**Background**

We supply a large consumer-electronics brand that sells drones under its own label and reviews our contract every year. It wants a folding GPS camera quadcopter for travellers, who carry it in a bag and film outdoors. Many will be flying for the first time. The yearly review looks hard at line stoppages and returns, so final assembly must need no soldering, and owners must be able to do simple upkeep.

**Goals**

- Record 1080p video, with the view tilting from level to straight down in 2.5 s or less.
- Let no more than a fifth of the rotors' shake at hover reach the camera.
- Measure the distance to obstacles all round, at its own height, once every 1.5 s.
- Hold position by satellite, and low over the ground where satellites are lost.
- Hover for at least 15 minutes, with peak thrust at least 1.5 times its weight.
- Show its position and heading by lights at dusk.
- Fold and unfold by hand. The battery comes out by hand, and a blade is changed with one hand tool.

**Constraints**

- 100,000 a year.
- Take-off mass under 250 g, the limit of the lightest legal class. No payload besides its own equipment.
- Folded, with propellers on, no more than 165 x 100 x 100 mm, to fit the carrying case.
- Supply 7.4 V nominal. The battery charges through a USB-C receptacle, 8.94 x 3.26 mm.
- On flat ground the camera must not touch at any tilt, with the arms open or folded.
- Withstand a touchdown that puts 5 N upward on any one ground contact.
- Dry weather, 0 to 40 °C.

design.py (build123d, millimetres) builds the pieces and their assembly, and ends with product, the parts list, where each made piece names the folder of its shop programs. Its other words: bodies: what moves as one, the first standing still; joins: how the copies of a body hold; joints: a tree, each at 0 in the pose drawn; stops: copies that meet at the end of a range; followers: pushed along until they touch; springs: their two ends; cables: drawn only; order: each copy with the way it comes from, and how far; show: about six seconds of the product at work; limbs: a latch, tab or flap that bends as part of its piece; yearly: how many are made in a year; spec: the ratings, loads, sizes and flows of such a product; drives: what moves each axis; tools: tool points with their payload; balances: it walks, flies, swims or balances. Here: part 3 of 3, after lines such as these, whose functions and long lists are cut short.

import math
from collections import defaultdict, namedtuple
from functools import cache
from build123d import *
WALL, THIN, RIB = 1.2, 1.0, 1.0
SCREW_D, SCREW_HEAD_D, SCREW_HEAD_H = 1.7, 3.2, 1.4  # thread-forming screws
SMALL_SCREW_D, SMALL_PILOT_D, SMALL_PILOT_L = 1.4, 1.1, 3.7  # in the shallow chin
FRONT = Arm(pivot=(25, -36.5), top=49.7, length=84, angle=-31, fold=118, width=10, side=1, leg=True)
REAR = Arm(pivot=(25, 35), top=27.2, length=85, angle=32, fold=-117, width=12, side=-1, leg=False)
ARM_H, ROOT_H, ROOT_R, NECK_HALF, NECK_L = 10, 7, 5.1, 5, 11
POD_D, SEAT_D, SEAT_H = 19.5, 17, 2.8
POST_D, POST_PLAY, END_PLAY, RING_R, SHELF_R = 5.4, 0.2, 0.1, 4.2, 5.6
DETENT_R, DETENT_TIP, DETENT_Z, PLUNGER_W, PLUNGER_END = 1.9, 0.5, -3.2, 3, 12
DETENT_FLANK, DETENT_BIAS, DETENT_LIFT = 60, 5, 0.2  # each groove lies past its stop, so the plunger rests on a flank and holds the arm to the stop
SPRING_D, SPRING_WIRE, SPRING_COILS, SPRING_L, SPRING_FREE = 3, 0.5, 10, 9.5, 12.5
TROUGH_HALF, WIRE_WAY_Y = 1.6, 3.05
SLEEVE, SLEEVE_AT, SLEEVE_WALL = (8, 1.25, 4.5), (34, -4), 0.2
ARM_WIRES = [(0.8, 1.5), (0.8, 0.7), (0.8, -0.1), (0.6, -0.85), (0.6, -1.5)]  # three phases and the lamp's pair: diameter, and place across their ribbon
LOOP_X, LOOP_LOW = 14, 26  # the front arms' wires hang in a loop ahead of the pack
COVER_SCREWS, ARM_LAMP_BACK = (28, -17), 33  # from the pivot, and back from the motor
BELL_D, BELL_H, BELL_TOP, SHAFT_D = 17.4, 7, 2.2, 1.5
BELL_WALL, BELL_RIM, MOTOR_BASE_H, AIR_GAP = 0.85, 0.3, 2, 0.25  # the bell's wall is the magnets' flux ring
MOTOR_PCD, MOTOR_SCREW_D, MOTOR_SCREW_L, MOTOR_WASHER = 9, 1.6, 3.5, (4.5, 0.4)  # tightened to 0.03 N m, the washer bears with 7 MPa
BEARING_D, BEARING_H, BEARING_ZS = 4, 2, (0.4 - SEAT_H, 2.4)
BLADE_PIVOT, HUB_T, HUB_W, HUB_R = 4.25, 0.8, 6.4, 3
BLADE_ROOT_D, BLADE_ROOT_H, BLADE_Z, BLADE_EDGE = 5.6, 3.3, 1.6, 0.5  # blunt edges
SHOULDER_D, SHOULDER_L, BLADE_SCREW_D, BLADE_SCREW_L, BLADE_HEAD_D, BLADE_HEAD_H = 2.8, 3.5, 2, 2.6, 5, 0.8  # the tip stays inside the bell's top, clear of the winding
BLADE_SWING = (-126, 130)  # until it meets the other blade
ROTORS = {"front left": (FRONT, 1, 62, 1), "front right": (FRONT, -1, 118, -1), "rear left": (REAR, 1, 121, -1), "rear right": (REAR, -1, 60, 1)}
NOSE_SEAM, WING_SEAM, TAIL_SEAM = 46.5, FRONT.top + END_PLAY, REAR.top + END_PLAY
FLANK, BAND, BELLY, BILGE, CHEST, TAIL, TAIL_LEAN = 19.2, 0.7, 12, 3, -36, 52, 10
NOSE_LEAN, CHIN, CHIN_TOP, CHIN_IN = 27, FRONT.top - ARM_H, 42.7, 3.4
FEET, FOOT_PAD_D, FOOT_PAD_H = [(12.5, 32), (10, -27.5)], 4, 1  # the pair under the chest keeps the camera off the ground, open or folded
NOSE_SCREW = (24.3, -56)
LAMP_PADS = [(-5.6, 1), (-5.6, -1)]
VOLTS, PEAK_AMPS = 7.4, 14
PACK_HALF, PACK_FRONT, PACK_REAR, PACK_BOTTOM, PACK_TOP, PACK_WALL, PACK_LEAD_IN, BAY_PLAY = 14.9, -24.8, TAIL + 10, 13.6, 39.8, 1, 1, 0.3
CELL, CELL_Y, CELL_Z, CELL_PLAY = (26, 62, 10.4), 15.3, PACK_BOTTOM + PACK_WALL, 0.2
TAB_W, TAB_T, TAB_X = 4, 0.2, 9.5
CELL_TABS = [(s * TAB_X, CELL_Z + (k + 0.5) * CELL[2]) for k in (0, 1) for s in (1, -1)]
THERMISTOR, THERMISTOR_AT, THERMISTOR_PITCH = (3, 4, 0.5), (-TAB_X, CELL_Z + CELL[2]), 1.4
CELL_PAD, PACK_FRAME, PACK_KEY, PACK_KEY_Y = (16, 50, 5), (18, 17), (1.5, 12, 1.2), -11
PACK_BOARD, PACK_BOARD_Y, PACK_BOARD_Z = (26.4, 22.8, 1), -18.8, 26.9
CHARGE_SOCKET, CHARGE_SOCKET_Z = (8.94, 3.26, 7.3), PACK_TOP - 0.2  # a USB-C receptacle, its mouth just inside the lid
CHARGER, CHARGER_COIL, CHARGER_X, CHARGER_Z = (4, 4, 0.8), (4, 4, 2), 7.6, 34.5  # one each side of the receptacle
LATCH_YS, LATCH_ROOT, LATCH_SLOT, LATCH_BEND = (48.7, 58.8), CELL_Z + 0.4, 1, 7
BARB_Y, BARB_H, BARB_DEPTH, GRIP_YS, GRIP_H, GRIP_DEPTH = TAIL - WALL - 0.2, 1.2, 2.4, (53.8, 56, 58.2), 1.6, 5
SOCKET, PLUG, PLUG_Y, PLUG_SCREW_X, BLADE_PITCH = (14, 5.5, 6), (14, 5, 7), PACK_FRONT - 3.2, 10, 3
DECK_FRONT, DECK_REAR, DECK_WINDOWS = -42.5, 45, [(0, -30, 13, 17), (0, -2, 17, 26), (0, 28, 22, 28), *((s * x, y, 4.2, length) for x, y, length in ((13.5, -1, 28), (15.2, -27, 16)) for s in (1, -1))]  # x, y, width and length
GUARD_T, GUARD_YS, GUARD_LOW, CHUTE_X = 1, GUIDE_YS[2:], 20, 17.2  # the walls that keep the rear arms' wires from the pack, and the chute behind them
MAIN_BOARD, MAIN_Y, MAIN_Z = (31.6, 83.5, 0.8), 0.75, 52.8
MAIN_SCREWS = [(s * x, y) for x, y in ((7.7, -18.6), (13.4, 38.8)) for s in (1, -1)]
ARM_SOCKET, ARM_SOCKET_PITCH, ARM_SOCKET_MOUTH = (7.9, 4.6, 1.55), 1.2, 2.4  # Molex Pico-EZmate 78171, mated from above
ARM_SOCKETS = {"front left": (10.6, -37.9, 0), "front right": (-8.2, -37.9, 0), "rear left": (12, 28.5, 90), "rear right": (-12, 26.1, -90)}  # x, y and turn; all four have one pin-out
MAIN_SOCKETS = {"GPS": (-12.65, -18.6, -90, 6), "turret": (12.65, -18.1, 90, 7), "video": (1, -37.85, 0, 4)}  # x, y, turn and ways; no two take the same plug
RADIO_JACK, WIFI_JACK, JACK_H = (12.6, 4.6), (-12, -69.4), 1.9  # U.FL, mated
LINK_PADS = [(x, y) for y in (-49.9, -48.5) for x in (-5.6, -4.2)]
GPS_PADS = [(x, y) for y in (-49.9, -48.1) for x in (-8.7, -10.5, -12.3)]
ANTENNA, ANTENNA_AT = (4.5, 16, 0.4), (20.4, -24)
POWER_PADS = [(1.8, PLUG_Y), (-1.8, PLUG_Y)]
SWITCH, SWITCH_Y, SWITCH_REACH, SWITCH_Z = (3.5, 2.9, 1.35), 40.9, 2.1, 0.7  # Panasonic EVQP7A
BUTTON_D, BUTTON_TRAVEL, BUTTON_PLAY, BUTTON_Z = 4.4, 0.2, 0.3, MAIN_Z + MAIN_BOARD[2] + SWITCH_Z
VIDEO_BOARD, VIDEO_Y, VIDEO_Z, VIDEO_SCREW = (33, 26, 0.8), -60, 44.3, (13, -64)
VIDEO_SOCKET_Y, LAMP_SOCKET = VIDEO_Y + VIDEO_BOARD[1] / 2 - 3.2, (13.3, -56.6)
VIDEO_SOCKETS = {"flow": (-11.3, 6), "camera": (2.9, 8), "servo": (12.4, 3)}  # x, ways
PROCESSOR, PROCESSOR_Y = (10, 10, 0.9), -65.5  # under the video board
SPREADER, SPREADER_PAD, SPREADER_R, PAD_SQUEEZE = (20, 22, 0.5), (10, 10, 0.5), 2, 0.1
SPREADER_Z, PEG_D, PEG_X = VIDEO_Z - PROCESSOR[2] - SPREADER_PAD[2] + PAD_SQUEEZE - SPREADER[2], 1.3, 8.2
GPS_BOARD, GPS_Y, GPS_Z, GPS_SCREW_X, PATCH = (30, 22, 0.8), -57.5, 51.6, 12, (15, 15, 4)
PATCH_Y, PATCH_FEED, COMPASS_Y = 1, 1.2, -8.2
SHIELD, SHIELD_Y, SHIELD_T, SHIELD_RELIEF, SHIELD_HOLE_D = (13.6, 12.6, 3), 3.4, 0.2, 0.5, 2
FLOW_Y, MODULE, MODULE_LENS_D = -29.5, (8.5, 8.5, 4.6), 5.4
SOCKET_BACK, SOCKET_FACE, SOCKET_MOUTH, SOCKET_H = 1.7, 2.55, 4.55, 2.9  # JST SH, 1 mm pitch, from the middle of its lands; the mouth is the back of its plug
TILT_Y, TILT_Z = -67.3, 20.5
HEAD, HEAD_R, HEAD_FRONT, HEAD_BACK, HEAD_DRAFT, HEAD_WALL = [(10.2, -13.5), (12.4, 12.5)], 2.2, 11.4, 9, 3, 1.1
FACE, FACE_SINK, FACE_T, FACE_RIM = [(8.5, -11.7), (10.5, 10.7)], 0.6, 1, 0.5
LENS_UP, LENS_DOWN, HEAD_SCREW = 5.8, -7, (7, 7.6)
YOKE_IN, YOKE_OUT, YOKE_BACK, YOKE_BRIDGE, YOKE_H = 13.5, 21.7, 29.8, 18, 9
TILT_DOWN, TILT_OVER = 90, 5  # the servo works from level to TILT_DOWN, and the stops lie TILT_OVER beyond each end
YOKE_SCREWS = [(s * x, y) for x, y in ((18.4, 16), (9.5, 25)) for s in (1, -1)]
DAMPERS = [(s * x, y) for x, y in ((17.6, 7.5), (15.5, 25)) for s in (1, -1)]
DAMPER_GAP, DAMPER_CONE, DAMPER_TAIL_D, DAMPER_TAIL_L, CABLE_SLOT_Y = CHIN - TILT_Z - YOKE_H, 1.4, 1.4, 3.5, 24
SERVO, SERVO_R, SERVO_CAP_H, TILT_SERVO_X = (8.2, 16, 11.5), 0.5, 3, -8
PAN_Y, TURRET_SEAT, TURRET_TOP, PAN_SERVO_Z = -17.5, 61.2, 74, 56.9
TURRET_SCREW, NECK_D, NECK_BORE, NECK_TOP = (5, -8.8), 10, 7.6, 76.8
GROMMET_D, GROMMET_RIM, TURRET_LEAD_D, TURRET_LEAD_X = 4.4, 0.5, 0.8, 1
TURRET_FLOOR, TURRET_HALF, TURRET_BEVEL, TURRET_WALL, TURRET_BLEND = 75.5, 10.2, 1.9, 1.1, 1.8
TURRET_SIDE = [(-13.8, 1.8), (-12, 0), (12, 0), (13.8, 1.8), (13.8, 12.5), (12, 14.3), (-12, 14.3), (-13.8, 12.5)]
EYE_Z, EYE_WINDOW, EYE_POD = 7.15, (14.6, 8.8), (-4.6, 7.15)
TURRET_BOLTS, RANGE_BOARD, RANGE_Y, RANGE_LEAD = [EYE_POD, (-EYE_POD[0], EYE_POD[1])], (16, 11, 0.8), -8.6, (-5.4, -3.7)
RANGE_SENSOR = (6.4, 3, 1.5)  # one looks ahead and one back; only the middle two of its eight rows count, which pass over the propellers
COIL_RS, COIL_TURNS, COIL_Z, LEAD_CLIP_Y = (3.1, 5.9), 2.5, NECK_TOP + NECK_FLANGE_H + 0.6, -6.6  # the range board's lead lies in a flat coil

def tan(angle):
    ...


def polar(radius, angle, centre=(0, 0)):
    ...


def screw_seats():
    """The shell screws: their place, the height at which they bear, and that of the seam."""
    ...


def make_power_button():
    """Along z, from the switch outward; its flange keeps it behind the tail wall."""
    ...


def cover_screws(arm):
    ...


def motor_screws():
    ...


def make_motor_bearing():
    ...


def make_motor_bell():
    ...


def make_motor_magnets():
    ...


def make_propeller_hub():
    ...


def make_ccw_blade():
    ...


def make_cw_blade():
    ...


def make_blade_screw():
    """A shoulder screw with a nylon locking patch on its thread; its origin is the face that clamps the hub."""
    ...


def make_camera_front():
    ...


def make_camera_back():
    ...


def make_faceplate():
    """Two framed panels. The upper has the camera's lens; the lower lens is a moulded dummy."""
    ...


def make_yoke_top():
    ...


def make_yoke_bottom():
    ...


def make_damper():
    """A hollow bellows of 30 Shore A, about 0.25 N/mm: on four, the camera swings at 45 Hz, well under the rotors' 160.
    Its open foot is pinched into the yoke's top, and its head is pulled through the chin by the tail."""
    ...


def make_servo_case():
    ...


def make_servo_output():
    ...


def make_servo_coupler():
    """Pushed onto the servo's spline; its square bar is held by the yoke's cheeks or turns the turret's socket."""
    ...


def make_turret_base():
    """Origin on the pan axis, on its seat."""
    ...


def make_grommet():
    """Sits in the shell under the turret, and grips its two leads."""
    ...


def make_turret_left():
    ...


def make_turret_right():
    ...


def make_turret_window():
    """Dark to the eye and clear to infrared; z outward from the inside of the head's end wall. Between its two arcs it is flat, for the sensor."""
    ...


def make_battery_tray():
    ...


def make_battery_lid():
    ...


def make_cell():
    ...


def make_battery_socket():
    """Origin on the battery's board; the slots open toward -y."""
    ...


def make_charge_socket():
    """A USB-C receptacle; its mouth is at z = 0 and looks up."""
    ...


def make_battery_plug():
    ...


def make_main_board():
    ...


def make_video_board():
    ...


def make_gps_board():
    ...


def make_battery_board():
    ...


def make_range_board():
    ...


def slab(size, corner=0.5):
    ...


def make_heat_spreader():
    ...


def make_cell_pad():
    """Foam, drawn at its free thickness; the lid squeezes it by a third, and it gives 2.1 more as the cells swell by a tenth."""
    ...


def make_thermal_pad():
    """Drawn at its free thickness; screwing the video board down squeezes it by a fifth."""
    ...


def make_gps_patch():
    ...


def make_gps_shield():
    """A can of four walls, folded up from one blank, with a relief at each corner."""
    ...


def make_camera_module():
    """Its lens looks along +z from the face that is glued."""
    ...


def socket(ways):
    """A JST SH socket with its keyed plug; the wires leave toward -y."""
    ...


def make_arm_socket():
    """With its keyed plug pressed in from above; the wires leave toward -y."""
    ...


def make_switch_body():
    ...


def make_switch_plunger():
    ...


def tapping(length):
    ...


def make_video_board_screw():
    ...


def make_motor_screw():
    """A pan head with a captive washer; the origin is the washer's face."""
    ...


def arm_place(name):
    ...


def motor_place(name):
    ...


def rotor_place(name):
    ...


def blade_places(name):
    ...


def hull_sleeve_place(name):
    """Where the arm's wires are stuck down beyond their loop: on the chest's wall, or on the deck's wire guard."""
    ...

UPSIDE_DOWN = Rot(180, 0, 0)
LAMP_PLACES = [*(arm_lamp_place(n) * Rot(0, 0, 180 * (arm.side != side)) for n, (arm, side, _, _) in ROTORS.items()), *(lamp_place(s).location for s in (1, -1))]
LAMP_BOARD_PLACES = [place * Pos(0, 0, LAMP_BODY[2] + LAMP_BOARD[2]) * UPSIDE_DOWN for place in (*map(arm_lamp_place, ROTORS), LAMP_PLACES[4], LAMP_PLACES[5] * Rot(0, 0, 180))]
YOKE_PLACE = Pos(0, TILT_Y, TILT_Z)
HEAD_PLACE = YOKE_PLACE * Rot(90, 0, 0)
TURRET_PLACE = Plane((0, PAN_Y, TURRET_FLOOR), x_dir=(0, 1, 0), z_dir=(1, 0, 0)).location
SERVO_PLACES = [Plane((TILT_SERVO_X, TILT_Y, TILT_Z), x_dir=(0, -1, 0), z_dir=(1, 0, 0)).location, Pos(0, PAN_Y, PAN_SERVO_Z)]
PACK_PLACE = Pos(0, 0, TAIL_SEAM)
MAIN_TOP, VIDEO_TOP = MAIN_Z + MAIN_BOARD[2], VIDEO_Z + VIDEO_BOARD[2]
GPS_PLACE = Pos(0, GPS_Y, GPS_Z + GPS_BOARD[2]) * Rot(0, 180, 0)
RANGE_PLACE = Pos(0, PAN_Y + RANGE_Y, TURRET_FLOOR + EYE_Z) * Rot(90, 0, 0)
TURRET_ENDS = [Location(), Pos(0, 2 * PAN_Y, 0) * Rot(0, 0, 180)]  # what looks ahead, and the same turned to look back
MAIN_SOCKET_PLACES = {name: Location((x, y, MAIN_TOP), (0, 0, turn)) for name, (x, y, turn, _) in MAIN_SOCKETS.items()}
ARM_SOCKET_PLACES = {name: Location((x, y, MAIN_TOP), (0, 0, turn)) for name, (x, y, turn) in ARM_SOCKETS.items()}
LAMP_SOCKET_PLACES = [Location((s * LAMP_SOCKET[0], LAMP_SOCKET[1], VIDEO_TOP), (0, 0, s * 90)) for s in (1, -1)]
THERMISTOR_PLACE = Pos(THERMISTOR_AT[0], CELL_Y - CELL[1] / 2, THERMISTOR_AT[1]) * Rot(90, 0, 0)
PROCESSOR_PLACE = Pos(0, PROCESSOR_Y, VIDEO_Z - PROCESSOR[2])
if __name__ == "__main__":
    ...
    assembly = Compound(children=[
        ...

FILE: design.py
        *[motor_place(n) * Pos(0, 0, z) * make_motor_bearing() for n in ROTORS for z in BEARING_ZS],  # Motor bearing
        *[rotor_place(n) * make_motor_bell() for n in ROTORS],  # Motor bell
        *[rotor_place(n) * make_motor_magnets() for n in ROTORS],  # Motor magnets
        *[motor_place(n) * Pos(*at, -SEAT_H - WALL) * UPSIDE_DOWN * make_motor_screw() for n in ROTORS for at in motor_screws()],  # Motor screw
        *[rotor_place(n) * Pos(0, 0, BELL_H) * make_propeller_hub() for n in ROTORS],  # Propeller hub
        *[place * make_ccw_blade() for n in ROTORS if ROTORS[n][3] > 0 for place in blade_places(n)],  # CCW blade
        *[place * make_cw_blade() for n in ROTORS if ROTORS[n][3] < 0 for place in blade_places(n)],  # CW blade
        *[place * make_blade_screw() for n in ROTORS for place in blade_places(n)],  # Blade screw
        *[arm_place(n) * Pos(*at, 1.5 - ARM_H) * UPSIDE_DOWN * tapping(5) for n in ROTORS for at in cover_screws(ROTORS[n][0])],  # Cover screw
        *[Pos(s * FRONT.pivot[0], FRONT.pivot[1], screw_seats()[0][1]) * UPSIDE_DOWN * tapping(14) for s in (1, -1)],  # Front hinge screw
        *[Pos(s * REAR.pivot[0], REAR.pivot[1], screw_seats()[1][1]) * UPSIDE_DOWN * tapping(12) for s in (1, -1)],  # Rear hinge screw
        *[Pos(s * NOSE_SCREW[0], NOSE_SCREW[1], screw_seats()[2][1]) * UPSIDE_DOWN * tapping(6) for s in (1, -1)],  # Nose screw
        HEAD_PLACE * make_camera_front(),  # Camera front-1
        HEAD_PLACE * make_camera_back(),  # Camera back-1
        HEAD_PLACE * Pos(0, 0, HEAD_FRONT - FACE_SINK) * make_faceplate(),  # Faceplate-1
        HEAD_PLACE * Pos(0, LENS_UP, HEAD_FRONT - FACE_SINK - HEAD_WALL) * make_camera_module(),  # Main camera-1
        *[HEAD_PLACE * Pos(s * HEAD_SCREW[0], HEAD_SCREW[1], 1.5 - HEAD_BACK) * UPSIDE_DOWN * tapping(12) for s in (1, -1)],  # Camera screw
        *[place * make_servo_case() for place in SERVO_PLACES],  # Servo
        *[place * make_servo_output() for place in SERVO_PLACES],  # Servo shaft
        *[place * make_servo_coupler() for place in SERVO_PLACES],  # Servo coupler
        YOKE_PLACE * make_yoke_top(),  # Yoke top-1
        YOKE_PLACE * make_yoke_bottom(),  # Yoke bottom-1
        *[YOKE_PLACE * Pos(*at, -1.5) * UPSIDE_DOWN * tapping(6) for at in YOKE_SCREWS],  # Yoke screw
        *[YOKE_PLACE * Pos(*at, YOKE_H) * make_damper() for at in DAMPERS],  # Damper
        Pos(0, PAN_Y, TURRET_SEAT) * make_turret_base(),  # Turret base-1
        Pos(0, PAN_Y + TURRET_SCREW[1], TURRET_SEAT) * make_grommet(),  # Grommet-1
        TURRET_PLACE * make_turret_left(),  # Turret left-1
        TURRET_PLACE * make_turret_right(),  # Turret right-1
        *[end * Pos(0, PAN_Y + TURRET_SIDE[0][0] + TURRET_WALL + 0.15, TURRET_FLOOR + EYE_Z) * Rot(90, 0, 0) * make_turret_window() for end in TURRET_ENDS],  # Turret window
        *[end * RANGE_PLACE * make_range_board() for end in TURRET_ENDS],  # Range board
        *[end * RANGE_PLACE * Pos(0, 0, RANGE_BOARD[2]) * slab(RANGE_SENSOR, 0.2) for end in TURRET_ENDS],  # Range sensor
        *[TURRET_PLACE * Pos(*at, TURRET_HALF - 2.5) * tapping(12) for at in TURRET_BOLTS],  # Turret screw
        *[Pos(s * TURRET_SCREW[0], PAN_Y + TURRET_SCREW[1], TURRET_SEAT - WALL) * UPSIDE_DOWN * tapping(5) for s in (1, -1)],  # Base screw
        Pos(0, MAIN_Y, MAIN_Z) * make_main_board(),  # Main board-1
        *[Pos(*at, MAIN_TOP) * tapping(5) for at in MAIN_SCREWS],  # Main board screw
        MAIN_SOCKET_PLACES["GPS"] * socket(MAIN_SOCKETS["GPS"][3]),  # GPS socket-1
        MAIN_SOCKET_PLACES["turret"] * socket(MAIN_SOCKETS["turret"][3]),  # Turret socket-1
        MAIN_SOCKET_PLACES["video"] * socket(MAIN_SOCKETS["video"][3]),  # Video socket-1
        *[place * make_arm_socket() for place in ARM_SOCKET_PLACES.values()],  # Arm socket
        *[Pos(s * ANTENNA_AT[0], ANTENNA_AT[1], WING_SEAM + THIN) * slab(ANTENNA) for s in (1, -1)],  # Antenna
        Pos(0, SWITCH_Y, MAIN_TOP) * make_switch_body(),  # Switch-1
        Pos(0, SWITCH_Y, MAIN_TOP) * make_switch_plunger(),  # Switch plunger-1
        Pos(0, SWITCH_Y + SWITCH_REACH, BUTTON_Z) * Rot(-90, 0, 0) * Rot(0, 0, 180) * make_power_button(),  # Power button-1
        Pos(0, VIDEO_Y, VIDEO_Z) * make_video_board(),  # Video board-1
        *[Pos(s * VIDEO_SCREW[0], VIDEO_SCREW[1], VIDEO_TOP) * make_video_board_screw() for s in (1, -1)],  # Video board screw
        Pos(VIDEO_SOCKETS["flow"][0], VIDEO_SOCKET_Y, VIDEO_TOP) * Rot(0, 0, 180) * socket(VIDEO_SOCKETS["flow"][1]),  # Flow socket-1
        Pos(VIDEO_SOCKETS["camera"][0], VIDEO_SOCKET_Y, VIDEO_TOP) * Rot(0, 0, 180) * socket(VIDEO_SOCKETS["camera"][1]),  # Camera socket-1
        Pos(VIDEO_SOCKETS["servo"][0], VIDEO_SOCKET_Y, VIDEO_TOP) * Rot(0, 0, 180) * socket(VIDEO_SOCKETS["servo"][1]),  # Servo socket-1
        *[place * socket(2) for place in LAMP_SOCKET_PLACES],  # Lamp socket
        PROCESSOR_PLACE * slab(PROCESSOR, 0.2),  # Camera processor-1
        Pos(0, PROCESSOR_Y, SPREADER_Z + SPREADER[2]) * make_thermal_pad(),  # Thermal pad-1
        Pos(0, PROCESSOR_Y, SPREADER_Z) * make_heat_spreader(),  # Heat spreader-1
        Pos(0, FLOW_Y, BELLY + WALL) * UPSIDE_DOWN * make_camera_module(),  # Flow camera-1
        GPS_PLACE * make_gps_board(),  # GPS board-1
        Pos(0, GPS_Y + PATCH_Y, GPS_Z + GPS_BOARD[2]) * make_gps_patch(),  # GPS patch-1
        Pos(0, GPS_Y + SHIELD_Y, GPS_Z - SHIELD[2]) * make_gps_shield(),  # GPS shield-1
        *[Pos(s * GPS_SCREW_X, GPS_Y, GPS_Z) * UPSIDE_DOWN * tapping(5) for s in (1, -1)],  # GPS screw
        Pos(0, PLUG_Y, TAIL_SEAM) * make_battery_plug(),  # Battery plug-1
        *[Pos(s * PLUG_SCREW_X, PLUG_Y, TAIL_SEAM + PLUG[2] / 2 - THIN) * UPSIDE_DOWN * tapping(5) for s in (1, -1)],  # Plug screw
        PACK_PLACE * make_battery_tray(),  # Battery tray-1
        PACK_PLACE * make_battery_lid(),  # Battery lid-1
        *[Pos(0, CELL_Y, CELL_Z + k * CELL[2]) * make_cell() for k in range(2)],  # Cell
        Pos(0, CELL_Y, (CELL_Z + 2 * CELL[2] + PACK_TOP - PACK_WALL - CELL_PAD[2]) / 2) * make_cell_pad(),  # Cell pad-1
        THERMISTOR_PLACE * slab(THERMISTOR),  # Thermistor-1
        Pos(0, PACK_BOARD_Y, PACK_BOARD_Z) * Rot(90, 0, 0) * make_battery_board(),  # Battery board-1
        Pos(0, PACK_BOARD_Y - PACK_BOARD[2], TAIL_SEAM) * make_battery_socket(),  # Battery socket-1
        Pos(0, PACK_BOARD_Y - PACK_BOARD[2] - CHARGE_SOCKET[1] / 2, CHARGE_SOCKET_Z) * make_charge_socket(),  # Charge socket-1
        Pos(-CHARGER_X, PACK_BOARD_Y - PACK_BOARD[2], CHARGER_Z) * Rot(90, 0, 0) * slab(CHARGER, 0.2),  # Charger-1
        Pos(CHARGER_X, PACK_BOARD_Y - PACK_BOARD[2], CHARGER_Z) * Rot(90, 0, 0) * slab(CHARGER_COIL),  # Charger coil-1
    ])


# ---- The product
def copies(piece, first, count=1):
    return [f"{piece}-{first + k}" for k in range(count)]


def put(what, way=None, travel=None):
    step = {"put": [what] if isinstance(what, str) else what}
    return {**step, "from": list(way), "travel": travel} if way else step


def spot(place, x=0, y=0, z=0):
    return [round(v, 3) for v in (place * Pos(x, y, z)).position]


def heading(place, x=0, y=0, z=0):
    return [round(b - a, 3) for a, b in zip(spot(place), spot(place, x, y, z))]


UP, DOWN, AHEAD, BEHIND, LEFT, RIGHT = (0, 0, 1), (0, 0, -1), (0, -1, 0), (0, 1, 0), (1, 0, 0), (-1, 0, 0)
GREY, DARK, BLACK = "#5d6164 paint", "#3c3e41 plastic", "#1b1b1d plastic"
MOTOR = "1404 brushless outrunner motor, 2S 7.4 V, 2800 rpm/V, 0.4 ohm, 3.5 A"
SERVO_NAME = "2 g digital micro servo 5 V, plastic gears, magnetic 360 degree sensor"
SWITCH_NAME = "side-push tact switch EVQP7A, 3.5 x 2.9, 12 V 50 mA"


def made(name, material, finish):
    return {name: {"folder": name.lower().replace(" ", "_"), "material": material, "finish": finish}}


def socket_piece(name):
    return f"{name[0].upper()}{name[1:]} socket"


def tapped(d, pitch, places, z0, z1):
    return [{"male": False, "d": d, "pitch": pitch, "from": [*at, z0], "to": [*at, z1]} for at in places]


pieces = {
    **made("Upper shell", "ABS", GREY), **made("Lower shell", "ABS", "#4a4d50 plastic"), **made("Deck", "ABS", DARK),
    **{k: v for n in ROTORS for part in ("arm", "cover") for k, v in made(f"{n.capitalize()} {part}", "ABS", "#4a4d50 plastic").items()},
    **made("Plunger", "acetal (POM)", "white plastic"), **made("Detent spring", "spring steel", "steel"),
    **made("Lamp lens", "PC", "clear"), **made("Power button", "ABS", DARK),
    **made("Propeller hub", "aluminium 5052-H32", "black anodised aluminium"), **made("CCW blade", "PA6", "#2b2c2e plastic"), **made("CW blade", "PA6", "#2b2c2e plastic"),
    **made("Blade screw", "cold-heading steel C10C", "nickel"),
    **made("Camera front", "ABS", BLACK), **made("Camera back", "ABS", BLACK), **made("Faceplate", "acrylic", "#2b2c2e plastic"),
    **made("Yoke top", "ABS", "#262729 plastic"), **made("Yoke bottom", "ABS", "#262729 plastic"), **made("Damper", "silicone", "black rubber"),
    **made("Servo coupler", "acetal (POM)", "white plastic"),
    **made("Turret base", "ABS", DARK), **made("Turret left", "ABS", DARK), **made("Turret right", "ABS", DARK), **made("Turret window", "PC", "#2b2c2e plastic"),
    **made("Battery tray", "PC-ABS V0", DARK), **made("Battery lid", "PC-ABS V0", DARK), **made("Cell pad", "foam", "black rubber"),
    **made("Heat spreader", "aluminium 5052-H32", "aluminium"), **made("Thermal pad", "silicone", "#7c8ea3 rubber"), **made("GPS shield", "nickel silver", "nickel"),
    **{k: v for n in ("Main", "Video", "GPS", "Battery", "Range") for k, v in made(f"{n} board", "FR4", "#1c5a34 plastic").items()}, **made("Lamp board", "FR4", BLACK),
    "Motor base": {"bought": MOTOR, "material": "aluminium", "finish": "black paint", "grams": 1.2, "threads": tapped(MOTOR_SCREW_D, 0.35, motor_screws(), -SEAT_H, MOTOR_BASE_H - SEAT_H)},
    "Motor stator": {"bought": MOTOR, "material": "electrical steel", "finish": "steel", "grams": 1.9},
    "Motor winding": {"bought": MOTOR, "material": "copper", "finish": "copper", "grams": 1.4},
    "Motor bearing": {"bought": MOTOR, "material": "bearing steel", "finish": "steel", "grams": 0.15},
    "Motor bell": {"bought": MOTOR, "material": "steel", "finish": "chrome", "grams": 2.7, "threads": tapped(BLADE_SCREW_D, 0.4, [(s * BLADE_PIVOT, 0) for s in (1, -1)], BELL_H, BELL_H - BELL_TOP)},
    "Motor magnets": {"bought": MOTOR, "material": "NdFeB", "finish": "nickel", "grams": 0.75},
    "Servo": {"bought": SERVO_NAME, "material": "PA6", "finish": BLACK, "grams": 2},
    "Servo shaft": {"bought": SERVO_NAME, "material": "acetal (POM)", "finish": "white plastic", "grams": 0.2},
    "Switch": {"bought": SWITCH_NAME, "finish": "steel", "grams": 0.1},
    "Switch plunger": {"bought": SWITCH_NAME, "material": "PA6", "finish": BLACK, "grams": 0.01},
    "Main camera": {"bought": "1080p MIPI camera module 8.5 x 8.5 with 120 degree lens and micro-coax lead, 3.3 V 0.25 W", "finish": BLACK, "grams": 0.6},
    "Camera processor": {"bought": "camera processor with 1080p H.264 encoder and 64 MB in its package, QFN-88 10 x 10, 0.6 W", "material": "epoxy", "finish": BLACK, "grams": 0.25},
    "Flow camera": {"bought": "optical flow camera module 8.5 x 8.5 with its lead, 3.3 V 0.1 W", "finish": BLACK, "grams": 0.5},
    "Range sensor": {"bought": "time-of-flight range sensor VL53L5CX, 8 x 8 zones over 45 x 45 degrees, 15 pictures a second", "material": "epoxy", "finish": BLACK, "grams": 0.05},
    "GPS patch": {"bought": "ceramic GPS patch antenna 15 x 15 x 4", "material": "ceramic", "finish": "#c9b79c paint", "grams": 4},
    "Cell": {"bought": "lithium polymer pouch cell 3.7 V 1900 mAh 10C with nickel tabs 4 x 0.2", "finish": "aluminium", "grams": 33.7},
    "Thermistor": {"bought": "film NTC thermistor 100k with leads", "material": "PET", "finish": "#c98a2c plastic", "grams": 0.02},
    "Battery plug": {"bought": "blade battery plug, 4 ways, 20 A, with flange", "material": "PA6", "finish": BLACK, "grams": 0.9},
    "Battery socket": {"bought": "blade battery socket, 4 ways, 20 A", "material": "PA6", "finish": BLACK, "grams": 0.7},
    "Charge socket": {"bought": "USB-C receptacle 8.94 x 3.26, 5 V 3 A", "material": "steel", "finish": "steel", "grams": 0.5},
    "Charger": {"bought": "boost charger for two cells in series from 5 V 2 A, with balancing and thermistor input, QFN 4 x 4", "material": "epoxy", "finish": BLACK, "grams": 0.05},
    "Charger coil": {"bought": "shielded power inductor 4 x 4 x 2 for the boost charger", "finish": BLACK, "grams": 0.15},
    **{socket_piece(n): {"bought": f"JST SH socket and plug, {ways} ways", "material": "PA6", "finish": "#ece6d4 plastic", "grams": 0.15} for n, (*_, ways) in {**MAIN_SOCKETS, "lamp": (2,), **VIDEO_SOCKETS}.items()},
    "Arm socket": {"bought": "Molex Pico-EZmate socket and plug, 5 ways, 3 A", "material": "PA6", "finish": BLACK, "grams": 0.1},
    "Antenna": {"bought": "self-adhesive 2.4 and 5 GHz film antenna with its coax and U.FL plug", "material": "PET", "finish": BLACK, "grams": 0.3},
    **dict.fromkeys(("Wire sleeve", "Loop sleeve"), {"bought": "self-adhesive polyester fleece cable sleeve, 8 long", "material": "PET", "finish": BLACK, "grams": 0.02}),
    "Grommet": {"bought": "split strain relief grommet for two leads, hole 4.4, wall 1.2", "material": "silicone", "finish": "black rubber", "grams": 0.05},
    "Foot pad": {"bought": f"FOOT {FOOT_PAD_D}x{FOOT_PAD_H}"},
    "Motor screw": {"bought": f"pan head screw M{MOTOR_SCREW_D} x {MOTOR_SCREW_L} with captive washer {MOTOR_WASHER[0]} and nylon locking patch", "material": "steel", "finish": "zinc steel", "grams": 0.13,
                    "threads": [{"male": True, "d": MOTOR_SCREW_D, "pitch": 0.35, "from": [0, 0, 0], "to": [0, 0, MOTOR_WASHER[1] - MOTOR_SCREW_L]}]},
    "Video board screw": {"bought": f"TAPPING {SMALL_SCREW_D}x4"},
    **{f"{n} screw": {"bought": f"TAPPING {SCREW_D}x{length}"} for length, names in (
        (5, ("Cover", "Base", "Main board", "GPS", "Plug")), (6, ("Nose", "Yoke")), (12, ("Rear hinge", "Camera", "Turret")), (14, ("Front hinge",))) for n in names},
}
pieces["Blade screw"]["threads"] = [{"male": True, "d": BLADE_SCREW_D, "pitch": 0.4, "from": [0, 0, -0.4], "to": [0, 0, -BLADE_SCREW_L]}]

ON_MAIN_BOARD = [*(f"{socket_piece(name)}-1" for name in MAIN_SOCKETS), *copies("Arm socket", 1, 4)]
ON_VIDEO_BOARD = [*(f"{name.capitalize()} socket-1" for name in VIDEO_SOCKETS), *copies("Lamp socket", 1, 2)]
ON_BATTERY_BOARD = ["Battery socket-1", "Charge socket-1", "Charger-1", "Charger coil-1"]
IN_TURRET = [*copies("Turret window", 1, 2), *copies("Range board", 1, 2), *copies("Range sensor", 1, 2)]
LATCHES, LATCH_BOX_XS = {"left latch": 1, "right latch": -1}, (PACK_HALF - 2 * PACK_WALL, PACK_HALF + GRIP_H + 0.3)
bodies = {
    "frame": ["Lower shell-1"],
    "camera": ["Camera front-1", "Camera back-1", "Faceplate-1", "Main camera-1", *copies("Camera screw", 1, 2), "Servo-1"],
    "turret": ["Turret left-1", "Turret right-1", *IN_TURRET, *copies("Turret screw", 1, 2), "Servo shaft-2", "Servo coupler-2"],
    "battery": ["Battery tray-1", "Battery lid-1", *copies("Cell", 1, 2), "Cell pad-1", "Thermistor-1", "Battery board-1", *ON_BATTERY_BOARD],
    "button": ["Power button-1", "Switch plunger-1"],  # the button only lies on the plunger, and has its play behind the wall
}
joints = [
    {"name": "camera tilt", "type": "hinge", "on": "frame", "moves": "camera", "at": [0, TILT_Y, TILT_Z], "axis": [1, 0, 0], "range": [-TILT_OVER, TILT_DOWN + TILT_OVER]},
    {"name": "turret pan", "type": "hinge", "on": "frame", "moves": "turret", "at": [0, PAN_Y, TURRET_FLOOR], "axis": [0, 0, 1], "range": [-180, 180]},
    {"name": "battery", "type": "slide", "on": "frame", "moves": "battery", "at": [0, CELL_Y, TAIL_SEAM], "axis": [0, 1, 0], "range": [0, 80], "comes_out": True, "after": dict.fromkeys(LATCHES, LATCH_BEND), "holds_by": ["Battery tray-1", "Lower shell-1"]},
    {"name": "power button", "type": "slide", "on": "frame", "moves": "button", "at": [0, SWITCH_Y, BUTTON_Z], "axis": [0, -1, 0], "range": [0, BUTTON_TRAVEL], "holds_by": ["Switch-1", "Switch plunger-1"]},
]
drives = [
    {"joint": "camera tilt", "by": ["Servo-1", "Servo shaft-1"], "rated": 0.01, "peak": 0.022, "speed": 45},
    {"joint": "turret pan", "by": ["Servo-2", "Servo shaft-2"], "rated": 0.01, "peak": 0.022, "speed": 300},
]
joins = [
    *([f"Lamp board-{k}", f"Lamp lens-{k}", "glue"] for k in range(1, 7)),
    *([f"Foot pad-{k}", "Lower shell-1", "glue"] for k in range(1, 5)),
    *([f"Lamp lens-{k}", "Lower shell-1", "glue"] for k in (5, 6)),
    *([name, "Camera front-1", "glue"] for name in ("Faceplate-1", "Main camera-1")),
    *([f"Antenna-{k}", "Deck-1", "glue"] for k in (1, 2)),
    ["Flow camera-1", "Lower shell-1", "glue"], ["Heat spreader-1", "Thermal pad-1", "glue"],
    ["GPS patch-1", "GPS board-1", "solder"], ["GPS shield-1", "GPS board-1", "solder"], ["Switch-1", "Main board-1", "solder"],
    *([name, "Main board-1", "solder"] for name in ON_MAIN_BOARD),
    *([name, "Video board-1", "solder"] for name in (*ON_VIDEO_BOARD, "Camera processor-1")),
    *([name, "Battery board-1", "solder"] for name in ON_BATTERY_BOARD),
    *([f"Range sensor-{k}", f"Range board-{k}", "solder"] for k in (1, 2)),
    ["Battery lid-1", "Battery tray-1", "glue"],  # solvent cement
    ["Cell-2", "Cell-1", "glue"], ["Cell pad-1", "Cell-2", "glue"], ["Thermistor-1", "Cell-1", "glue"],  # adhesive tape
]


def stowed(name):
    """Both blades laid back along the arm, the rotor turned until they clear the body."""
    arm, side, _, _ = ROTORS[name]
    return {f"{name} blade 1": 90 * side, f"{name} blade 2": -90 * side, f"{name} rotor": side * (7 if arm is FRONT else -6)}

stops = [{"joint": "camera tilt", "at": at, "between": [half, "Yoke bottom-1"]} for at, half in ((-TILT_OVER, "Camera back-1"), (TILT_DOWN + TILT_OVER, "Camera front-1"))]
followers, springs, arm_steps, propeller_steps, folded_blades = [], [], [], [], {}
for k, (name, (arm, side, angle, hand)) in enumerate(ROTORS.items(), 1):
    place, shell, cover = arm_place(name), f"{name.capitalize()} arm-1", f"{name.capitalize()} cover-1"
    fixed = [f"Motor base-{k}", f"Motor stator-{k}", f"Motor winding-{k}", *copies("Motor bearing", 2 * k - 1, 2)]
    turning = [f"Motor bell-{k}", f"Motor magnets-{k}"]
    blades = copies("CCW blade" if hand > 0 else "CW blade", 1 if arm is FRONT else 3, 2)
    bodies[f"{name} arm"] = [shell, cover, *fixed, *copies("Motor screw", 3 * k - 2, 3), *copies("Cover screw", 2 * k - 1, 2), f"Detent spring-{k}", f"Wire sleeve-{k}", f"Lamp lens-{k}", f"Lamp board-{k}"]
    bodies[f"{name} plunger"] = [f"Plunger-{k}"]
    bodies[f"{name} rotor"] = [*turning, f"Propeller hub-{k}", *copies("Blade screw", 2 * k - 1, 2)]
    folded = {**stowed(name), **({} if arm is REAR else {**stowed(behind := name.replace("front", "rear")), f"{behind} fold": abs(REAR.fold)})}
    folded_blades.update(stowed(name))
    joints += [
        {"name": f"{name} fold", "type": "hinge", "on": "frame", "moves": f"{name} arm", "at": spot(place, z=DETENT_Z), "axis": [0, 0, side * arm.side], "range": [0, abs(arm.fold)], "after": folded, "holds_by": [f"Plunger-{k}", "Lower shell-1"], "lifted": arm.leg},
        {"name": f"{name} detent", "type": "slide", "on": f"{name} arm", "moves": f"{name} plunger", "at": spot(place, PLUNGER_END, 0, DETENT_Z), "axis": heading(place, x=1), "range": [0, POST_D / 2 - DETENT_R - DETENT_LIFT + 0.1]},
        {"name": f"{name} rotor", "type": "hinge", "on": f"{name} arm", "moves": f"{name} rotor", "at": spot(motor_place(name)), "axis": [0, 0, 1]},
    ]
    for b, (blade, pivot) in enumerate(zip(blades, blade_places(name)), 1):
        bodies[f"{name} blade {b}"] = [blade]
        joints.append({"name": f"{name} blade {b}", "type": "hinge", "on": f"{name} rotor", "moves": f"{name} blade {b}", "at": spot(pivot, z=BLADE_Z), "axis": [0, 0, 1], "range": sorted(hand * a for a in BLADE_SWING), "holds_by": "load"})
    stops += [{"joint": f"{name} fold", "at": at, "between": [shell, "Lower shell-1"]} for at in (0, abs(arm.fold))]
    followers.append({"joint": f"{name} detent", "between": [f"Plunger-{k}", "Lower shell-1"], "toward": -1})
    springs.append({"copy": f"Detent spring-{k}", "from": [f"{name} plunger", spot(place, PLUNGER_END, 0, DETENT_Z)], "to": [f"{name} arm", spot(place, PLUNGER_END + SPRING_L, 0, DETENT_Z)]})
    drives.append({"joint": f"{name} rotor", "by": [f"Motor stator-{k}", f"Motor bell-{k}"], "rated": 0.007, "peak": 0.011, "speed": 82000})
    joins += [[f"Lamp lens-{k}", cover, "glue"], [f"Wire sleeve-{k}", shell, "glue"], [f"Loop sleeve-{k}", "Lower shell-1" if arm is FRONT else "Deck-1", "glue"]]
    arm_steps += [
        {"group": f"{name} detent", "steps": [put(f"Plunger-{k}"), put(f"Detent spring-{k}", heading(place, x=1), 10)]},
        {"group": f"{name} cover", "steps": [put(cover), put(f"Lamp lens-{k}", UP, 10), put(f"Lamp board-{k}", UP, 10)]},
        {"group": f"{name} arm", "steps": [put(shell), put([*fixed, *turning], UP, 15), put(copies("Motor screw", 3 * k - 2, 3), DOWN, 15), put(f"Wire sleeve-{k}", DOWN, 15),
                                          put(f"@{name} detent", DOWN, 15), put(f"@{name} cover", DOWN, 15), put(copies("Cover screw", 2 * k - 1, 2), DOWN, 15)]},
    ]
    propeller_steps += [put(f"Propeller hub-{k}", UP, 10), put(blades, UP, 10), put(copies("Blade screw", 2 * k - 1, 2), UP, 15)]

# Every lead is soldered on the bench, to its motor, board or battery plug. Inside the aircraft leads are only plugged; each plug is drawn with its socket
order = [
    *arm_steps,
    *({"group": f"{name} servo", "steps": [put([f"Servo-{k}", f"Servo shaft-{k}"]), put(f"Servo coupler-{k}", way, 10)]} for k, name, way in ((1, "tilt", LEFT), (2, "pan", UP))),
    {"group": "camera head", "steps": [put("Camera front-1"), put("Faceplate-1", AHEAD, 10), put("Main camera-1", BEHIND, 20), put("@tilt servo", BEHIND, 20),
                                       put("Camera back-1", BEHIND, 20), put(copies("Camera screw", 1, 2), BEHIND, 20)]},
    {"group": "camera", "steps": [put("Yoke top-1"), put(copies("Damper", 1, 4), UP, 15), put("@camera head", DOWN, 30), put("Yoke bottom-1", DOWN, 20), put(copies("Yoke screw", 1, 4), DOWN, 20)]},
    {"group": "video board", "steps": [put("Video board-1"), put(ON_VIDEO_BOARD, UP, 10), put("Camera processor-1", DOWN, 10)]},
    {"group": "heat spreader", "steps": [put("Heat spreader-1"), put("Thermal pad-1", UP, 10)]},
    {"group": "main board", "steps": [put("Main board-1"), put(ON_MAIN_BOARD, UP, 10), put(["Switch-1", "Switch plunger-1"], UP, 10)]},
    {"group": "deck", "steps": [put("Deck-1"), put("Battery plug-1", DOWN, 10), put(copies("Plug screw", 1, 2), DOWN, 10), put("@main board", UP, 10), put(copies("Main board screw", 1, 4), UP, 10), put(copies("Antenna", 1, 2), UP, 10)]},
    {"group": "GPS", "steps": [put("GPS board-1"), put("GPS shield-1", DOWN, 10), put("GPS patch-1", UP, 10)]},
    *({"group": f"headlamp {k}", "steps": [put(f"Lamp lens-{k}"), put(f"Lamp board-{k}", heading(LAMP_PLACES[k - 1], z=1), 10)]} for k in (5, 6)),
    *({"group": f"ranging {k}", "steps": [put(f"Range board-{k}"), put(f"Range sensor-{k}", way, 10)]} for k, way in ((1, AHEAD), (2, BEHIND))),
    {"group": "top", "steps": [put("Upper shell-1"), put("Grommet-1", UP, 10), put("@pan servo", UP, 20), put("Turret base-1", UP, 30), put(copies("Base screw", 1, 2), DOWN, 20),
                               put("Turret right-1", RIGHT, 20), put(copies("Turret window", 1, 2), LEFT, 25), put("@ranging 1", LEFT, 25), put("@ranging 2", LEFT, 25), put("Turret left-1", LEFT, 20), put(copies("Turret screw", 1, 2), LEFT, 20),
                               put("@GPS", DOWN, 20), put(copies("GPS screw", 1, 2), DOWN, 20), {"put": ["Power button-1"], "path": [[0, -6, 0], [0, 0, -35]]}]},
    {"group": "battery board", "steps": [put("Battery board-1"), put(ON_BATTERY_BOARD, AHEAD, 10)]},
    {"group": "cells", "steps": [put("Cell-1"), put("Cell-2", UP, 10), put("Cell pad-1", UP, 10), put("Thermistor-1", AHEAD, 10), put("@battery board", AHEAD, 10)]},  # the tabs are soldered in the open, before this goes into the tray
    {"group": "battery", "steps": [put("Battery tray-1"), put("@cells", UP, 30), put("Battery lid-1", UP, 20)]},
    put("Lower shell-1"), put(copies("Foot pad", 1, 4), DOWN, 10), put("Flow camera-1", UP, 45),
    put("@camera", DOWN, 40), put("@heat spreader", UP, 15), put("@video board", UP, 15), put(copies("Video board screw", 1, 2), UP, 15), put("@headlamp 5", UP, 15), put("@headlamp 6", UP, 15),
    *(put(f"@{name} arm", UP, 50) for name in reversed(ROTORS)), put(copies("Loop sleeve", 1, 2), UP, 25),
    put("@deck", UP, 30), put("Loop sleeve-3", LEFT, 10), put("Loop sleeve-4", RIGHT, 10),
    put("@top", UP, 40), put([*copies("Front hinge screw", 1, 2), *copies("Rear hinge screw", 1, 2), *copies("Nose screw", 1, 2)], DOWN, 20),
    *propeller_steps, put("@battery", BEHIND, 85),
]


def lead(d, colour, *corners):
    """A cable through corners (body, place), with straight runs and bends of a little over three diameters."""
    places = [Vector(place) for _, place in corners]
    ways = [(b - a).normalized() for a, b in zip(places, places[1:])]
    through = [(corners[0][0], places[0], ways[0])]
    for (body, _), corner, before, after in zip(corners[1:], places[1:], ways, ways[1:]):
        reach = max(3.3 * d * tan(before.get_angle(after) / 2), 0.6)
        through += [(body, corner - before * reach, before), (body, corner + after * reach, after)]
    through.append((corners[-1][0], places[-1], ways[-1]))
    return {"d": d, "finish": f"{colour} rubber", "through": [[body, [round(v, 2) for v in place], [round(v, 3) for v in way]] for body, place, way in through]}


def on(body, *places):
    return [(body, place) for place in places]


def arm_wires(k, name):
    """Along the channel and round the root; in the hull, a free loop that takes up the 11 mm that folding pays out; then through a sleeve to the plug."""
    arm, side, _, _ = ROTORS[name]
    local = lambda x, y, z: spot(arm_place(name), x, y * side * arm.side, z)
    held, level, wires = hull_sleeve_place(name).position, MAIN_TOP + ARM_SOCKET[2] / 2 + 0.1, []
    for n, (d, across) in enumerate(ARM_WIRES):
        z, way = SLEEVE_AT[1] + across, side * (n - 2) * ARM_SOCKET_PITCH
        if n < 3:
            under = -SEAT_H - 2.8
            start = [local(arm.length - 6.2, 1.1 * (1 - n), h) for h in (-SEAT_H, under)] + [local(arm.length - 10.8, 1.1 * (1 - n), under), local(arm.length - 15, WIRE_WAY_Y, z)]
        else:
            start = [spot(LAMP_BOARD_PLACES[k - 1], *LAMP_PADS[n - 3], h) for h in (0, -2.8)] + [local(arm.length - ARM_LAMP_BACK - 11, WIRE_WAY_Y, z)]
        root = [local(5.2, WIRE_WAY_Y, z), local(-0.7, 5.3, z)]
        socket_x, socket_y = abs(ARM_SOCKETS[name][0]), ARM_SOCKETS[name][1]
        if arm is FRONT:
            x, back, front, below = LOOP_X - across, PLUG_Y + 0.6, socket_y - ARM_SOCKET_MOUTH - 3.5, level - 5.4
            inside = [(x, arm.pivot[1] + 4.9, arm.top + z), (x, back, CHIN - 4), (x, back, LOOP_LOW), (x, held.Y + 0.15, LOOP_LOW), (x, held.Y - 0.2, below),
                      (socket_x + way, front, below), (socket_x + way, front, level), (socket_x + way, socket_y - ARM_SOCKET[1] / 2, level)]
        else:
            x, far, high, y = CHUTE_X - 0.15, GUARD_YS[1] - 5 - across, TAIL_SEAM + 5.5 - across, held.Y - across
            inside = [(x, arm.pivot[1] - 4.7, arm.top + z), (x, far, arm.top + z), (x, far, high), (x, y, high), (x, y, WING_SEAM - 2),
                      (CHUTE_X, socket_y + way, WING_SEAM + 1), (CHUTE_X, socket_y + way, level), (socket_x + ARM_SOCKET[1] / 2, socket_y + way, level)]
        wires.append(lead(d, "black", *on(f"{name} arm", *start, *root), *on("frame", *((side * u, v, w) for u, v, w in inside))))
    return wires


def headlamp_wire(side, n):
    """Back along the cheek to its plug on the video board."""
    place, mouth = LAMP_BOARD_PLACES[4 if side > 0 else 5], spot(LAMP_SOCKET_PLACES[side < 0], n - 0.5, -SOCKET_MOUTH, SOCKET_H / 2)
    turn = (mouth[0] + side * (2.6 + 0.7 * side * (n - 0.5)), *mouth[1:])
    out = spot(place, *LAMP_PADS[n], -2.2)
    return lead(0.6, ("#b02a20", "black")[n], *on("frame", spot(place, *LAMP_PADS[n]), out, (turn[0], turn[1] - 6, out[2]), turn, mouth))


def yoke_run(n, socket_x):
    """From the hollow trunnion through the yoke and the chin to a socket of the video board."""
    x, z, slot_y, mouth_z = -YOKE_IN - 2.1, TILT_Z + 0.6 + n, TILT_Y + CABLE_SLOT_Y, VIDEO_TOP + SOCKET_H / 2
    return on("frame", (x, TILT_Y - 0.6 + 1.2 * n, TILT_Z + 0.5), (x, TILT_Y + 20.6, z), (3 * n - 1, slot_y + 0.6, z), (3 * n - 1, slot_y + 0.6, CHIN + 2.6),
              (socket_x, slot_y + 0.6, mouth_z), (socket_x, VIDEO_SOCKET_Y + SOCKET_MOUTH, mouth_z))


def turret_run(x, z):
    """Down through the grommet, and in a loop that lets the upper shell be lifted 50 mm, to its plug."""
    mouth, level, wide = spot(MAIN_SOCKET_PLACES["turret"], -x, -SOCKET_MOUTH, SOCKET_H / 2), MAIN_TOP + 3.6, 20.6 - x / 2
    loop = [(x, TURRET_HOLE_Y - 6, level), (x + 6, -45 + x, level), (wide, -45 + x, level - 0.5), (wide, *mouth[1:])]
    return on("frame", (x, TURRET_HOLE_Y, z), (x, TURRET_HOLE_Y, level), *loop, mouth)


def range_lead():
    """From the range board through the head's clip into a flat coil, which winds and unwinds by half a turn; then down the neck."""
    count = round(4 * COIL_TURNS)
    places = [(180 - 90 * k, COIL_RS[1] + (COIL_RS[0] - COIL_RS[1]) * k / count) for k in range(count + 1)]
    coil = [["turret" if k < count / 2 else "frame", [*(round(v, 2) for v in polar(r, angle, (0, PAN_Y))), COIL_Z], [*(round(v, 3) for v in polar(1, angle - 90)), 0]] for k, (angle, r) in enumerate(places)]
    down = lead(TURRET_LEAD_D, "white", *on("frame", (0, PAN_Y - 3.2, TURRET_TOP + 1.2), (0, PAN_Y - 3.2, TURRET_TOP - 1.6), (-2, TURRET_HOLE_Y - 2, TURRET_TOP - 3), (-2, TURRET_HOLE_Y - 2, TURRET_SEAT + 4.6)),
                *turret_run(-TURRET_LEAD_X, TURRET_SEAT + 2))
    return {**down, "through": [["turret", spot(RANGE_PLACE, -COIL_RS[1], COIL_Z - TURRET_FLOOR - EYE_Z), list(BEHIND)], *coil, *down["through"]]}


def gps_wire(way, pad, colour):
    """In a loop beside the GPS board that lets the upper shell be lifted 50 mm."""
    mouth, step = spot(MAIN_SOCKET_PLACES["GPS"], way - 3.5, -SOCKET_MOUTH, SOCKET_H / 2), 0.36 * (way - 1)
    wide, z = step - 21.5, MAIN_TOP + 0.6 + step
    loop = [(wide, mouth[1], z), (wide, step - 58, z), (-14.5 - step, step - 58, z), (-14.5 - step, -53, z)]
    return lead(0.5, colour, *on("frame", mouth, *loop, (*pad, z), (*pad, GPS_Z + GPS_BOARD[2])))


def link_wire(way, pad, colour):
    """The supply's two wires lie side by side, and end 16 mm behind the compass."""
    mouth, low = spot(MAIN_SOCKET_PLACES["video"], way - 2.5, -SOCKET_MOUTH, SOCKET_H / 2), VIDEO_TOP + 2.2 + 0.8 * (pad in LINK_PADS[:2])
    return lead(0.6, colour, *on("frame", mouth, (mouth[0], mouth[1] - 2.1, mouth[2]), (pad[0], mouth[1] - 2.1, low), (*pad, low), (*pad, VIDEO_TOP)))


TURRET_HOLE_Y = PAN_Y + TURRET_SCREW[1]
# Rails: VBAT 7.4 V, 14 A peak, from the two cells through the pack's protection board, its blade plug and two 20 AWG leads to the main board. A 20 A fuse lies at the cells' plus tab.
#   Charging, with the pack out: USB-C, 5 V, up to 2 A, through the battery board's boost charger, which balances the cells and stops at 45 °C by the thermistor.
#   5 V, 1.2 A of the 2 A that the main board's buck converter gives. 3.3 V, 0.05 A, from a linear regulator on the main board and one on the GPS board, and 0.1 A for each range sensor from one on its own board.
#   On the video board, three 2 A buck converters: 3.3 V, 0.55 A for Wi-Fi and both cameras; 1.8 V, 0.1 A and 0.9 V, 0.45 A for the camera processor.
# Motors, 3.5 A peak each (2.9 A rms in a phase): one sensorless three-phase driver each on the main board (8 A), a keyed five-way plug and three 28 AWG wires. No brakes, encoders or fans.
# Arm lamps: 5 V, switched on the main board, the other two ways of that plug. Headlamps: 5 V, a two-way plug each on the video board.
# Tilt servo (5 V) and main camera (3.3 V): sockets of the video board, through the hollow trunnion. Flow camera: a socket of the video board.
# Pan servo and range boards (5 V through a resettable fuse, and an I2C bus of their own, which a switch on the front board shares between the two sensors): the main board's left socket, through the turret's neck.
# GPS and compass: the main board's right socket. Video board: its front socket.
# Control radio, 2.4 GHz behind a band filter, and video, 5 GHz: a U.FL plug and coax each to a film antenna on the deck. The remote records the video.
# On and off: the power button, which carries under 1 mA, starts the buck converter, and the processor holds it on until the button is held down again.
# Stop: the power button and the remote's stop command raise DRVOFF on all four drivers; pulling the battery isolates everything.
# The turret's two leads pass the shell before their contacts are pushed into their common plug
cables = [
    *(wire for k, name in enumerate(ROTORS, 1) for wire in arm_wires(k, name)),
    *(headlamp_wire(side, n) for side in (1, -1) for n in (0, 1)),
    *(lead(1.6, colour, *on("frame", (*at, TAIL_SEAM + PLUG[2] / 2), (*at, MAIN_Z))) for at, colour in zip(POWER_PADS, ("#b02a20", "black"))),
    *(lead(TAB_T, "grey", *on("battery", (x, CELL_Y - CELL[1] / 2, z), (x, PACK_BOARD_Y, z))) for x, z in CELL_TABS),  # flat tabs
    *(lead(0.3, "black", *on("battery", *(spot(THERMISTOR_PLACE, 0, s * THERMISTOR_PITCH / 2, z) for z in (THERMISTOR[2], CELL_Y - CELL[1] / 2 - PACK_BOARD_Y)))) for s in (1, -1)),
    lead(0.8, "black", *on("camera", (-MODULE[0] / 2, TILT_Y - 6.8, TILT_Z + 4), (TILT_SERVO_X - 1.1, TILT_Y - 6.8, TILT_Z + 4), (TILT_SERVO_X - 1.1, TILT_Y - 0.6, TILT_Z + 0.5)), *yoke_run(0, VIDEO_SOCKETS["camera"][0])),
    lead(0.8, "#c06020", *on("camera", (TILT_SERVO_X, TILT_Y + 0.6, TILT_Z + 0.5)), *yoke_run(1, VIDEO_SOCKETS["servo"][0])),
    lead(0.8, "black", *on("frame", (-2.5, FLOW_Y - 3, BELLY + WALL + MODULE[2]), (-2.5, FLOW_Y - 3, CHIN + 2.4), (VIDEO_SOCKETS["flow"][0], CHEST - 4, VIDEO_TOP + SOCKET_H / 2),
                           (VIDEO_SOCKETS["flow"][0], VIDEO_SOCKET_Y + SOCKET_MOUTH, VIDEO_TOP + SOCKET_H / 2))),
    *(gps_wire(way, pad, colour) for way, pad, colour in zip((4, 2, 1, 6, 5, 3), GPS_PADS, ("white", "black", "#b02a20", "#2a5db0", "#d8b020", "#2f8a3c"))),
    *(link_wire(way, pad, colour) for way, pad, colour in zip((1, 2, 3, 4), LINK_PADS, ("#b02a20", "black", "#2f8a3c", "white"))),
    lead(TURRET_LEAD_D, "#c06020", *on("frame", (TURRET_LEAD_X, PAN_Y - SERVO[0] / 2, TURRET_SEAT + 3.9)), *turret_run(TURRET_LEAD_X, TURRET_SEAT + 3.9)),
    range_lead(),
    lead(TURRET_LEAD_D, "white", *on("turret", *((0, PAN_Y + s * RANGE_Y, TURRET_FLOOR + EYE_Z + 4.2) for s in (1, -1)))),  # from one range board to the other
    lead(0.8, "grey", *on("frame", (ANTENNA_AT[0] - 1.5, ANTENNA_AT[1] + 7.6, WING_SEAM + THIN + ANTENNA[2]), (CHUTE_X, -10, MAIN_Z - 0.8), (CHUTE_X, -4, MAIN_TOP + JACK_H), (RADIO_JACK[0] + 1.5, RADIO_JACK[1] - 1, MAIN_TOP + JACK_H - 0.4))),
    lead(0.8, "grey", *on("frame", (-ANTENNA_AT[0], ANTENNA_AT[1] - 7.6, WING_SEAM + THIN + ANTENNA[2]), (-ANTENNA_AT[0], ANTENNA_AT[1] - 12, MAIN_Z - 0.6), (-CHUTE_X, DECK_FRONT - 4.5, MAIN_Z - 0.6), (-CHUTE_X, -54, VIDEO_TOP + 4),
                          (-CHUTE_X + 1, -64, VIDEO_TOP + 4), (WIFI_JACK[0] - 1.5, WIFI_JACK[1] + 1, VIDEO_TOP + JACK_H - 0.4))),
]

spin = lambda turns: {f"{name} rotor": 360 * turns * hand for name, (_, _, _, hand) in ROTORS.items()}
folds = lambda arm: {f"{name} fold": abs(arm.fold) for name in ROTORS if ROTORS[name][0] is arm}
product = {
    "name": "Foldable GPS camera quadcopter",
    "yearly": 100000,
    "pieces": pieces, "bodies": bodies, "joins": joins, "joints": joints, "drives": drives, "stops": stops, "followers": followers, "springs": springs,
    "limbs": [{"name": name, "of": "Battery tray-1", "at": [side * (PACK_HALF - PACK_WALL / 2), sum(LATCH_YS) / 2, LATCH_ROOT + 0.5], "axis": [0, -side, 0], "range": [0, LATCH_BEND],
               "box": [[min(side * x for x in LATCH_BOX_XS), LATCH_YS[0] - 0.3, LATCH_ROOT + 0.5 - TAIL_SEAM], [max(side * x for x in LATCH_BOX_XS), LATCH_YS[1] + 0.3, 0.2]]} for name, side in LATCHES.items()],
    "tools": [{"on": "Camera front-1", "at": spot(HEAD_PLACE, 0, LENS_UP, HEAD_FRONT), "payload_kg": 0}],  # it carries only its own camera and turret
    "balances": True,
    "cables": cables,
    "order": order,
    "show": [
        {"move": {**spin(3), "camera tilt": TILT_DOWN, "turret pan": 90}, "seconds": 1.5, "steady": True},
        {"move": {**spin(6), "camera tilt": 0, "turret pan": -90}, "seconds": 1.5, "steady": True},
        {"move": {**folded_blades, **{n: turns + folded_blades[n] for n, turns in spin(7).items()}, "turret pan": 0}, "seconds": 1},
        {"move": folds(REAR), "seconds": 1},
        {"move": folds(FRONT), "seconds": 1},
    ],
    "spec": {"grams": 249, "volts": VOLTS},
}
